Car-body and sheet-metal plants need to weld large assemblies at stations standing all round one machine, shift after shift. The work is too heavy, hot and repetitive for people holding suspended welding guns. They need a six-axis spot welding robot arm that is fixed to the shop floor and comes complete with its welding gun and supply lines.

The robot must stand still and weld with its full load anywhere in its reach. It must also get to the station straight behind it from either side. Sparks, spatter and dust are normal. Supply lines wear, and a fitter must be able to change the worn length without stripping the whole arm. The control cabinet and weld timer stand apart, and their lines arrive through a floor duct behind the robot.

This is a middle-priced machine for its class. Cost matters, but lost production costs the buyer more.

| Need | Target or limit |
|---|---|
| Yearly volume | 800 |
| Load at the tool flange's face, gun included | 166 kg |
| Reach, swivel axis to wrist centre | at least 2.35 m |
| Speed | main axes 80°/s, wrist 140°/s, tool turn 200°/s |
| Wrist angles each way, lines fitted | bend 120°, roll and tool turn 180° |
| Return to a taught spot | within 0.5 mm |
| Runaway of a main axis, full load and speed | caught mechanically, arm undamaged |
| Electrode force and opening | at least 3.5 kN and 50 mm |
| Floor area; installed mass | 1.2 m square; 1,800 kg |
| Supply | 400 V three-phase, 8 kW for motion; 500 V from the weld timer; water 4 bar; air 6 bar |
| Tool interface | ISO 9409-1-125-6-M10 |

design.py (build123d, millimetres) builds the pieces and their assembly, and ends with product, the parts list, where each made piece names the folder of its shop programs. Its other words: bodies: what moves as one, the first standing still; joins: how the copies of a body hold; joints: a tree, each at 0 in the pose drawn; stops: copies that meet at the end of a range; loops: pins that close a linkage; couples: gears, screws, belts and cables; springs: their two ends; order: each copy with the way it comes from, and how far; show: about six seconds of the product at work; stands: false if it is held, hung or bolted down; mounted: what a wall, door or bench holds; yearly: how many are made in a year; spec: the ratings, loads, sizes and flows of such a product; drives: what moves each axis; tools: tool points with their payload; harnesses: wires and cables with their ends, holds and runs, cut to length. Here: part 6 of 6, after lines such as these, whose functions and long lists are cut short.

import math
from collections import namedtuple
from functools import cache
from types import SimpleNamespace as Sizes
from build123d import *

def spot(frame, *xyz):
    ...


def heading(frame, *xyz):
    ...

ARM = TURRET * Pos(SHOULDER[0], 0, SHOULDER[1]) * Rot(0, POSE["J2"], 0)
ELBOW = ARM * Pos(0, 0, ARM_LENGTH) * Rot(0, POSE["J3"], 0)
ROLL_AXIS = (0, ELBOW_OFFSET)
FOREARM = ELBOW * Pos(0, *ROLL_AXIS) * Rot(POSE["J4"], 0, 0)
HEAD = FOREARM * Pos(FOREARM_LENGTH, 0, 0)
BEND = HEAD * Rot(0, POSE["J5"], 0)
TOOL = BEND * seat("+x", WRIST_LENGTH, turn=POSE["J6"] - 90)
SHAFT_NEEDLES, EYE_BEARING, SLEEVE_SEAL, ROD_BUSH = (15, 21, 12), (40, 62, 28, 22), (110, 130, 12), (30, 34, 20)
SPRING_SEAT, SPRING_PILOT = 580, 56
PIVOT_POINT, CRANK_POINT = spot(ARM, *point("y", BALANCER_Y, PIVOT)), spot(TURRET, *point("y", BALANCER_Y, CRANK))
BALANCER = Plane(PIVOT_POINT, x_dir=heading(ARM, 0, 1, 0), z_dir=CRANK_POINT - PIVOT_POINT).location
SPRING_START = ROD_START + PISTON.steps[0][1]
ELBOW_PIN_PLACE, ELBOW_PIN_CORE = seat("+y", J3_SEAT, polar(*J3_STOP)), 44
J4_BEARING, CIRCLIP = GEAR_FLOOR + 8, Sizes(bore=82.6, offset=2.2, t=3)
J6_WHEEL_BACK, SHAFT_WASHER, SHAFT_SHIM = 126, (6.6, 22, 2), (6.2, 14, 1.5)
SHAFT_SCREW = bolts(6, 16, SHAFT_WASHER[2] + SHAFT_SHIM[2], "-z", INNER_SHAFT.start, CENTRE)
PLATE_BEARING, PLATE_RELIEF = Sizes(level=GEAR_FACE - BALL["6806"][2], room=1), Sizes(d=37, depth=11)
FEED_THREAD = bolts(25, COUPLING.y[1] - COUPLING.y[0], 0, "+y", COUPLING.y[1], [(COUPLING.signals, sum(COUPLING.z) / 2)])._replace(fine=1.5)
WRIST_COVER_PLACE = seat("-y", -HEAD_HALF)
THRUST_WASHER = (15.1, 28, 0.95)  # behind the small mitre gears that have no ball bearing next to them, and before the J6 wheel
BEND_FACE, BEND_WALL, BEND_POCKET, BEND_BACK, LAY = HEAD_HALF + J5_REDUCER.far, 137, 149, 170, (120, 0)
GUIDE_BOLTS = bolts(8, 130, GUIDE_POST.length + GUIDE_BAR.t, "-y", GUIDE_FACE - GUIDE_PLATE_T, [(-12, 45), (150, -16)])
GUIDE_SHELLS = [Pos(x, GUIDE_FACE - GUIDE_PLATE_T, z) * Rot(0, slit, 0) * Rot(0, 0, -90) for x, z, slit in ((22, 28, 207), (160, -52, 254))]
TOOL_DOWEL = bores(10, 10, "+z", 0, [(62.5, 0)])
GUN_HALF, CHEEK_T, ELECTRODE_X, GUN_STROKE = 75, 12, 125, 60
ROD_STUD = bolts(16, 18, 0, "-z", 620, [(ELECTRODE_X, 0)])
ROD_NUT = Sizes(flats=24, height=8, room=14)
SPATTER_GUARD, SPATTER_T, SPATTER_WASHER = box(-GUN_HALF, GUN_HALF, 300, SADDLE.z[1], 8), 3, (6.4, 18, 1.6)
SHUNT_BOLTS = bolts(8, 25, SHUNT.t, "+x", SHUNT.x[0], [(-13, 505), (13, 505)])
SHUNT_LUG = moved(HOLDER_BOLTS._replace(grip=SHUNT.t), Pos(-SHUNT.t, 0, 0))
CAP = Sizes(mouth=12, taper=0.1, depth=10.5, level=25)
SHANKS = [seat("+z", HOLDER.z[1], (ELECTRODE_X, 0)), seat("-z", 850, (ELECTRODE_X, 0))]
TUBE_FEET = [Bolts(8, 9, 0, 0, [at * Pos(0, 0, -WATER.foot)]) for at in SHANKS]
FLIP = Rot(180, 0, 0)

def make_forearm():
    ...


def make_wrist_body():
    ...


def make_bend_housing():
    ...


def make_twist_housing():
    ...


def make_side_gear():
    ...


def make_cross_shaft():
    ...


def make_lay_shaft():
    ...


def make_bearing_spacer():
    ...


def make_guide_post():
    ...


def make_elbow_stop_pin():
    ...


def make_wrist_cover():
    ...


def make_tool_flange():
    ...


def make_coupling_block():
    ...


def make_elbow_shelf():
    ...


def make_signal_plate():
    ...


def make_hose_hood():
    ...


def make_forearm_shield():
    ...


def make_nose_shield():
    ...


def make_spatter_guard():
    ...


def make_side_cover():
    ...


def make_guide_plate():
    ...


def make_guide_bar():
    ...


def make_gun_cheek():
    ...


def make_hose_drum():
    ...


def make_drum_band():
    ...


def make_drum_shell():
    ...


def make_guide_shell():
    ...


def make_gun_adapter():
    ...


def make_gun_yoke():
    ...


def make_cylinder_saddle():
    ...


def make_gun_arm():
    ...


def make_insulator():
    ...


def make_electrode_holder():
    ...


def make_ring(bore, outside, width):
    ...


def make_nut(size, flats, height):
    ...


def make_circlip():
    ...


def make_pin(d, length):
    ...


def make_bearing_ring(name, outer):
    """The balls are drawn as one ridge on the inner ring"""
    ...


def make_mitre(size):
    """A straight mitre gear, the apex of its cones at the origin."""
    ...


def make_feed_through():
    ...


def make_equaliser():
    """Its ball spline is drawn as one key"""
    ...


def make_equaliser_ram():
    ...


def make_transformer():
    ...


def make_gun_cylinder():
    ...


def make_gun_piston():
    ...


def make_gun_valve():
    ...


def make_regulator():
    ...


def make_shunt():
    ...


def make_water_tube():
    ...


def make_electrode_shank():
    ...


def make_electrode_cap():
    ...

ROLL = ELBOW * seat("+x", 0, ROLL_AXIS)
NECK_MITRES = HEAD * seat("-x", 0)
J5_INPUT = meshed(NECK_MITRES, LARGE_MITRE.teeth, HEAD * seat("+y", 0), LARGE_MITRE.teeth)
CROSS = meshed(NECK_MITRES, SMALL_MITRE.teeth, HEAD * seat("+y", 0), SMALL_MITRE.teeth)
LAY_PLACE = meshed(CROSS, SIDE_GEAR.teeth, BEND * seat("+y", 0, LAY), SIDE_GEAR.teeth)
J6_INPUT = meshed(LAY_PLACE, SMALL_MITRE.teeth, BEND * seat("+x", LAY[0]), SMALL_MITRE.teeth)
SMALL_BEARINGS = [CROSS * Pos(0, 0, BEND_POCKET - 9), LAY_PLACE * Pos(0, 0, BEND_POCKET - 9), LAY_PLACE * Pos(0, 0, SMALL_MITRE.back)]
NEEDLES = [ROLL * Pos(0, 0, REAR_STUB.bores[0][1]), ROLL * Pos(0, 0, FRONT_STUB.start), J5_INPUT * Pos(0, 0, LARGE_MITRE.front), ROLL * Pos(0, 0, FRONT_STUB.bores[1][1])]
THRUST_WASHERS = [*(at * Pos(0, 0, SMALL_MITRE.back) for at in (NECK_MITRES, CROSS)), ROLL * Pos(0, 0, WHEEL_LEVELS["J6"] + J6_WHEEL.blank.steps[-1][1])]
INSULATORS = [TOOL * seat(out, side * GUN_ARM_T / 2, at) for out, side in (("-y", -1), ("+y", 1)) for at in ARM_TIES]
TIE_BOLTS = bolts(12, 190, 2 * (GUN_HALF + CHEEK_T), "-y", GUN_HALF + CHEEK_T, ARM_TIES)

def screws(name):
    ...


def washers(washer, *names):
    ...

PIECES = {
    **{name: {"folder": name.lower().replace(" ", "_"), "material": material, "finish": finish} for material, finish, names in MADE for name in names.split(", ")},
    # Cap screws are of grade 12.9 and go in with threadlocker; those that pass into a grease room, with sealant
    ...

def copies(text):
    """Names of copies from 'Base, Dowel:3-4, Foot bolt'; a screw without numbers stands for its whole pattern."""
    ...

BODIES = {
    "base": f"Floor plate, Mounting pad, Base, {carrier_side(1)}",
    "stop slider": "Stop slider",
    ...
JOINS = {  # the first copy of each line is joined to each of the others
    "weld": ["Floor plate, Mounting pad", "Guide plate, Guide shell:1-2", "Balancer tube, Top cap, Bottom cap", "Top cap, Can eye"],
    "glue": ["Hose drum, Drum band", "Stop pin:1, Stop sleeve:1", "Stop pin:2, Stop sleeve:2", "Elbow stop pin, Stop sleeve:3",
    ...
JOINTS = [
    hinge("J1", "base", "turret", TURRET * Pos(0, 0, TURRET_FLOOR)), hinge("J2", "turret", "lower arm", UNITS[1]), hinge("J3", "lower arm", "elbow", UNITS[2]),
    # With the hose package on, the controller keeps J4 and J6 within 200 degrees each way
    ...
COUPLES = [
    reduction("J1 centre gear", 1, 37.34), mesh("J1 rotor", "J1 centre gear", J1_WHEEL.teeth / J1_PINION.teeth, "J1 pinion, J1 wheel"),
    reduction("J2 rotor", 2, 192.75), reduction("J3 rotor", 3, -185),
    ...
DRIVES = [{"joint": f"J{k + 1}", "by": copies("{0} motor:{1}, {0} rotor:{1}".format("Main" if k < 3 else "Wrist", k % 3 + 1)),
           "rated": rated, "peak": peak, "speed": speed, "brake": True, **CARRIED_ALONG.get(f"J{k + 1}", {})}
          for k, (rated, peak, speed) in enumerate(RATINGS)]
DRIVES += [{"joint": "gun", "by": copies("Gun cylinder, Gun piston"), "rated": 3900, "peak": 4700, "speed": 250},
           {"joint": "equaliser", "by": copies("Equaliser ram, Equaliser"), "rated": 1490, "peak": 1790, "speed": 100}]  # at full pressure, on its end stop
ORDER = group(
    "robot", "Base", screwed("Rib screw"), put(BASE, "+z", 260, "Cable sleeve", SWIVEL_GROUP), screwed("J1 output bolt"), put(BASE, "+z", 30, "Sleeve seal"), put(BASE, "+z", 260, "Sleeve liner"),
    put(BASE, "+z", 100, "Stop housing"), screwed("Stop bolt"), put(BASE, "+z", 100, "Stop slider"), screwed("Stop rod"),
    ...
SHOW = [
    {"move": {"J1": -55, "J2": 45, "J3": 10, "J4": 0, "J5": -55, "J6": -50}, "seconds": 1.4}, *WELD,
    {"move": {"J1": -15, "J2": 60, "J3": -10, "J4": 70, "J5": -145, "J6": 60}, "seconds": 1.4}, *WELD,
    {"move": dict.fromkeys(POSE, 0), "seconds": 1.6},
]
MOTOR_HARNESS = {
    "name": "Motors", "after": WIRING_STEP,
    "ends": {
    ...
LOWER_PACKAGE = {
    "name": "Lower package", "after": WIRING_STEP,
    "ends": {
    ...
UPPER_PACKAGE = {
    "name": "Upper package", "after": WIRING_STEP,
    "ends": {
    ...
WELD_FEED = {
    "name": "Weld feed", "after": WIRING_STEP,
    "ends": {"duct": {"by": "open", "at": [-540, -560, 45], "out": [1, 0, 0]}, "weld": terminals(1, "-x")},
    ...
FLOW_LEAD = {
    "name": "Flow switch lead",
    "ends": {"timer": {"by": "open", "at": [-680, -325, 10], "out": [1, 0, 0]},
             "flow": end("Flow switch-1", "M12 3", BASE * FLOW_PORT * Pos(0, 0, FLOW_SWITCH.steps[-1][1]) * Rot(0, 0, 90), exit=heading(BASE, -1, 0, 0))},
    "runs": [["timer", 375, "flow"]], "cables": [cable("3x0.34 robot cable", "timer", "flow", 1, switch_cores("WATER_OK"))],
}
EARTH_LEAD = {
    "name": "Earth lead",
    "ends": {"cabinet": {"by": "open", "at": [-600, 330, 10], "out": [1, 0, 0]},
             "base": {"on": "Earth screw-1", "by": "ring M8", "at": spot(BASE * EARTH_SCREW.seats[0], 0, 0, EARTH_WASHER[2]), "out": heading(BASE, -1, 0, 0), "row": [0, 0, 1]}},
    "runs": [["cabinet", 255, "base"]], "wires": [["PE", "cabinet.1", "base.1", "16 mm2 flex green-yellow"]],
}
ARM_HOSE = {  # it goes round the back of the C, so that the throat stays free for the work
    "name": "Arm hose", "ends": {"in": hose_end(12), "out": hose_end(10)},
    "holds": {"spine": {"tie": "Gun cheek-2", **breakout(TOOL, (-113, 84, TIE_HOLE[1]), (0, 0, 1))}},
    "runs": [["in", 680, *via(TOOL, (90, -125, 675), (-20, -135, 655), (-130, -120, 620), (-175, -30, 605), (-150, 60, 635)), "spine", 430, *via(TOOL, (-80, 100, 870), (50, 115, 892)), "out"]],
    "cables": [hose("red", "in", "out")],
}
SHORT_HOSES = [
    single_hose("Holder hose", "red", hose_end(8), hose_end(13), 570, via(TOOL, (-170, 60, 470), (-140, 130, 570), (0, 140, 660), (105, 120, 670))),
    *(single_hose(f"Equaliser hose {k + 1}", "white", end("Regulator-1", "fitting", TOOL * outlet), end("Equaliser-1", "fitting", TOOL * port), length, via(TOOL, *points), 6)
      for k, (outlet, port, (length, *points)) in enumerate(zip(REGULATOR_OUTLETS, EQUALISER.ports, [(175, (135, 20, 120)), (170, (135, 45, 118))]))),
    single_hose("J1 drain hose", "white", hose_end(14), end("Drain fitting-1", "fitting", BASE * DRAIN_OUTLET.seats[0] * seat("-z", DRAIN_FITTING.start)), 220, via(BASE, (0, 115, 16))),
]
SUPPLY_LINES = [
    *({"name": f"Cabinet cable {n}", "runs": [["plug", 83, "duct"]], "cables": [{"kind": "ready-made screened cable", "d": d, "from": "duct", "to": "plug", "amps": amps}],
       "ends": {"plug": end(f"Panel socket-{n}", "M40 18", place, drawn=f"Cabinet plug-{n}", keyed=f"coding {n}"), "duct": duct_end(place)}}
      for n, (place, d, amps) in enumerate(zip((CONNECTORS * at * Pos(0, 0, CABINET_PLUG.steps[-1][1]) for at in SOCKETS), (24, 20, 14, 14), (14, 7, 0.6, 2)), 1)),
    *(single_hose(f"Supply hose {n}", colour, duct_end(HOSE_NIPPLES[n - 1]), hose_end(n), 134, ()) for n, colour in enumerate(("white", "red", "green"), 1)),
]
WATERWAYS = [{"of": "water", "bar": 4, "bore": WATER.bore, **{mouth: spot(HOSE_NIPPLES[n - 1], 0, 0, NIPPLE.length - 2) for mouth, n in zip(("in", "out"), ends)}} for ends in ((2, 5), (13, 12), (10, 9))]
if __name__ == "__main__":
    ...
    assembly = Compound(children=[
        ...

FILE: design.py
        ROLL * Pos(0, 0, PLATE_BEARING.level) * make_bearing_ring("6806", False),  # Bearing 6806 inner-1
        ROLL * Pos(0, 0, PLATE_BEARING.level) * make_bearing_ring("6806", True),  # Bearing 6806 outer-1
        *[at * make_bearing_ring("6002", False) for at in SMALL_BEARINGS],  # Bearing 6002 inner
        *[at * make_bearing_ring("6002", True) for at in SMALL_BEARINGS],  # Bearing 6002 outer
        *[at * make_ring(SHAFT_NEEDLES[0] + 0.04, *SHAFT_NEEDLES[1:]) for at in NEEDLES],  # Needle bearing
        ROLL * make_bearing_spacer(),  # Bearing spacer-1
        ROLL * Pos(0, 0, J4_BEARING - CIRCLIP.t) * make_circlip(),  # Circlip-1
        ROLL * SHAFT_SCREW.seats[0] * make_ring(*SHAFT_SHIM),  # Shaft shim-1
        *washers(SHAFT_WASHER, "Shaft screw"),  # Shaft washer
        ELBOW * ELBOW_PIN_PLACE * make_elbow_stop_pin(),  # Elbow stop pin-1
        ELBOW * make_elbow_shelf(),  # Elbow shelf-1
        ELBOW * make_coupling_block(),  # Coupling block-1
        ELBOW * FEED_THREAD.seats[0] * make_feed_through(),  # Signal coupler-1
        ELBOW * make_signal_plate(),  # Signal plate-1
        ELBOW * make_hose_hood(),  # Hose hood-1
        ELBOW * Pos(0, *ROLL_AXIS) * make_hose_drum(),  # Hose drum-1
        ELBOW * Pos(0, *ROLL_AXIS) * make_drum_band(),  # Drum band-1

        FOREARM * make_forearm(),  # Forearm-1
        FOREARM * make_drum_shell(),  # Drum shell-1
        FOREARM * make_forearm_shield(),  # Forearm shield-1
        FOREARM * make_nose_shield(),  # Nose shield-1
        HEAD * make_wrist_body(),  # Wrist body-1
        HEAD * WRIST_COVER_PLACE * make_wrist_cover(),  # Wrist cover-1
        *[at * make_mitre("large") for at in (NECK_MITRES, J5_INPUT)],  # Large mitre gear
        *[at * make_mitre("small") for at in (NECK_MITRES, CROSS, LAY_PLACE, J6_INPUT)],  # Small mitre gear
        *[at * make_ring(*THRUST_WASHER) for at in THRUST_WASHERS],  # Thrust washer
        CROSS * make_cross_shaft(),  # Cross shaft-1
        LAY_PLACE * make_lay_shaft(),  # Lay shaft-1
        *[at * Pos(0, 0, BEND_POCKET) * make_side_gear() for at in (CROSS, LAY_PLACE)],  # Side gear
        BEND * make_bend_housing(),  # Bend housing-1
        BEND * make_side_cover(),  # Side cover-1
        BEND * make_twist_housing(),  # Twist housing-1
        BEND * make_guide_plate(),  # Guide plate-1
        *[BEND * at * make_guide_shell() for at in GUIDE_SHELLS],  # Guide shell
        *[BEND * at * make_guide_post() for at in GUIDE_BOLTS.seats],  # Guide post
        BEND * make_guide_bar(),  # Guide bar-1
        TOOL * make_tool_flange(),  # Tool flange-1

        TOOL * TOOL_DOWEL.seats[0] * Pos(0, 0, -10) * make_pin(10, 20),  # Tool dowel-1
        TOOL * make_gun_adapter(),  # Gun adapter-1
        TOOL * make_equaliser_ram(),  # Equaliser ram-1
        TOOL * make_equaliser(),  # Equaliser-1
        TOOL * make_gun_yoke(),  # Gun yoke-1
        *[TOOL * Pos(0, y, 0) * make_gun_cheek() for y in (-GUN_HALF, GUN_HALF + CHEEK_T)],  # Gun cheek
        TOOL * make_transformer(),  # Transformer-1
        TOOL * make_cylinder_saddle(),  # Cylinder saddle-1
        TOOL * make_spatter_guard(),  # Spatter guard-1
        *washers(SPATTER_WASHER, "Spatter screw"),  # Spatter washer
        TOOL * make_gun_cylinder(),  # Gun cylinder-1
        TOOL * make_gun_piston(),  # Gun piston-1
        TOOL * make_gun_valve(),  # Gun valve-1
        TOOL * make_regulator(),  # Regulator-1
        TOOL * make_gun_arm(),  # Gun arm-1
        *[at * make_insulator() for at in INSULATORS],  # Insulator
        *[TOOL * at * FLIP * make_nut(12, 18, 10.8) for at in TIE_BOLTS.seats],  # Tie nut
        TOOL * ROD_STUD.seats[0] * make_nut(ROD_STUD.size, ROD_NUT.flats, ROD_NUT.height),  # Rod nut-1
        TOOL * make_electrode_holder(),  # Electrode holder-1
        TOOL * make_shunt(),  # Shunt-1
        *[TOOL * at * FLIP * make_nut(8, 13, 6.8) for at in SHUNT_LUG.seats],  # Holder nut
        *[TOOL * foot.seats[0] * make_water_tube() for foot in TUBE_FEET],  # Water tube
        *[TOOL * at * make_electrode_shank() for at in SHANKS],  # Electrode shank
        *[TOOL * at * Pos(0, 0, CAP.level) * make_electrode_cap() for at in SHANKS],  # Electrode cap

        *screws("Foot bolt"),  # Foot bolt
        *screws("Stop bolt"),  # Stop bolt
        *screws("Stop rod"),  # Stop rod
        *screws("Guard bolt"),  # Guard bolt
        *screws("Back plate screw"),  # Back plate screw
        *screws("Socket screw"),  # Socket screw
        *screws("Board screw"),  # Board screw
        *screws("Connector box screw"),  # Connector box screw
        *screws("Hatch screw"),  # Hatch screw
        *screws("Rib screw"),  # Rib screw
        *screws("Grease plug"),  # Grease plug
        *screws("Service screw"),  # Service screw
        *screws("Manifold bolt"),  # Manifold bolt
        *screws("Earth screw"),  # Earth screw
        *screws("Cover screw"),  # Cover screw
        *screws("Terminal screw"),  # Terminal screw
        *screws("Clamp screw"),  # Clamp screw
        *screws("Twin clamp screw"),  # Twin clamp screw
        *screws("Riser screw"),  # Riser screw
        *screws("J1 case bolt"),  # J1 case bolt
        *screws("J2 case bolt"),  # J2 case bolt
        *screws("J3 case bolt"),  # J3 case bolt
        *screws("J4 case bolt"),  # J4 case bolt
        *screws("J5 case bolt"),  # J5 case bolt
        *screws("J6 case bolt"),  # J6 case bolt
        *screws("J1 output bolt"),  # J1 output bolt
        *screws("J2 output bolt"),  # J2 output bolt
        *screws("J3 output bolt"),  # J3 output bolt
        *screws("J4 output bolt"),  # J4 output bolt
        *screws("J5 output bolt"),  # J5 output bolt
        *screws("J6 output bolt"),  # J6 output bolt
        *screws("Main motor bolt"),  # Main motor bolt

        *screws("Wrist motor bolt"),  # Wrist motor bolt
        *screws("J1 pinion screw"),  # J1 pinion screw
        *screws("Input screw"),  # Input screw
        *screws("Pinion screw"),  # Pinion screw
        *screws("J1 wheel screw"),  # J1 wheel screw
        *screws("Post screw"),  # Post screw
        *screws("Tray screw"),  # Tray screw
        *screws("Cup bolt"),  # Cup bolt
        *screws("Switch screw"),  # Switch screw
        *screws("Bracket bolt"),  # Bracket bolt
        *screws("Loop plate screw"),  # Loop plate screw
        *screws("Pin screw"),  # Pin screw
        *screws("Crank bolt"),  # Crank bolt
        *screws("Draw bolt"),  # Draw bolt
        *screws("Balancer bolt"),  # Balancer bolt
        *screws("Rail screw"),  # Rail screw
        *screws("Stop pin bolt"),  # Stop pin bolt
        *screws("Lifting plug"),  # Lifting plug
        *screws("Ear bolt"),  # Ear bolt
        *screws("Shaft screw"),  # Shaft screw
        *screws("Motor plate bolt"),  # Motor plate bolt
        *screws("Shelf screw"),  # Shelf screw
        *screws("Coupling screw"),  # Coupling screw
        *screws("Signal plate screw"),  # Signal plate screw
        *screws("Drum screw"),  # Drum screw
        *screws("Hood screw"),  # Hood screw
        *screws("Shell screw"),  # Shell screw
        *screws("Shield screw"),  # Shield screw
        *screws("Nose screw"),  # Nose screw
        *screws("Collar screw"),  # Collar screw
        *screws("Wrist bolt"),  # Wrist bolt
        *screws("Wrist cover screw"),  # Wrist cover screw
        *screws("Twist bolt"),  # Twist bolt
        *screws("Side cover screw"),  # Side cover screw
        *screws("Guide screw"),  # Guide screw
        *screws("Guide bolt"),  # Guide bolt
        *screws("Tool bolt"),  # Tool bolt
        *screws("Ram bolt"),  # Ram bolt
        *screws("Yoke bolt"),  # Yoke bolt
        *screws("Tie bolt"),  # Tie bolt
        *screws("Lug bolt"),  # Lug bolt
        *screws("Cheek yoke bolt"),  # Cheek yoke bolt
        *screws("Cheek transformer bolt"),  # Cheek transformer bolt
        *screws("Cheek saddle bolt"),  # Cheek saddle bolt
        *screws("Cylinder bolt"),  # Cylinder bolt
        *screws("Valve screw"),  # Valve screw
        *screws("Regulator screw"),  # Regulator screw
        *screws("Shunt bolt"),  # Shunt bolt
        *screws("Holder bolt"),  # Holder bolt
        *screws("Spatter screw"),  # Spatter screw
    ])

product = {
    "name": "Six-axis spot welding robot, 166 kg",
    "yearly": 800,
    "pieces": PIECES,
    "bodies": {body: copies(text) for body, text in BODIES.items()},
    "joins": [[first, other, kind] for kind, lines in JOINS.items() for first, *others in map(copies, lines) for other in others],
    "joints": JOINTS,
    "stops": [{"joint": "gun", "at": GUN_STROKE, "between": copies("Electrode cap:1-2")}],
    "couples": COUPLES,
    "loops": [{"between": ["balancer rod", "turret"], "at": CRANK_POINT, "axis": heading(ARM, 0, 1, 0)}],
    # The shunt is a pack of leaves, bolted at both ends, that bends with the stroke but gives no spring force
    "springs": [*({"copy": spring, "from": ["balancer rod", spot(BALANCER, 0, 0, SPRING_START)], "to": ["balancer can", spot(BALANCER, 0, 0, SPRING_SEAT)]}
                  for spring in copies("Outer spring, Inner spring")),
                {"copy": "Shunt-1", "from": ["gun frame", (TOOL * SHUNT_BOLTS.seats[0]).position], "to": ["electrode", (TOOL * SHUNT_LUG.seats[0]).position]}],
    "harnesses": [MOTOR_HARNESS, LOWER_PACKAGE, UPPER_PACKAGE, WELD_FEED, FLOW_LEAD, EARTH_LEAD, ARM_HOSE, *SHORT_HOSES, *SUPPLY_LINES],
    "drives": DRIVES,
    # The rated load includes the gun that is drawn
    "tools": [{"on": "Tool flange-1", "at": TOOL.position, "payload_kg": 166}],
    "order": ORDER,
    "show": SHOW,
    "stands": False,
    "mounted": copies("Floor plate, Anchor stud:1-12"),
    "spec": {"grams": 1470000, "volts": 400, "watts": 8000, "mates": [["Tool flange-1", "PCD 125"]], "flows": WATERWAYS},
}
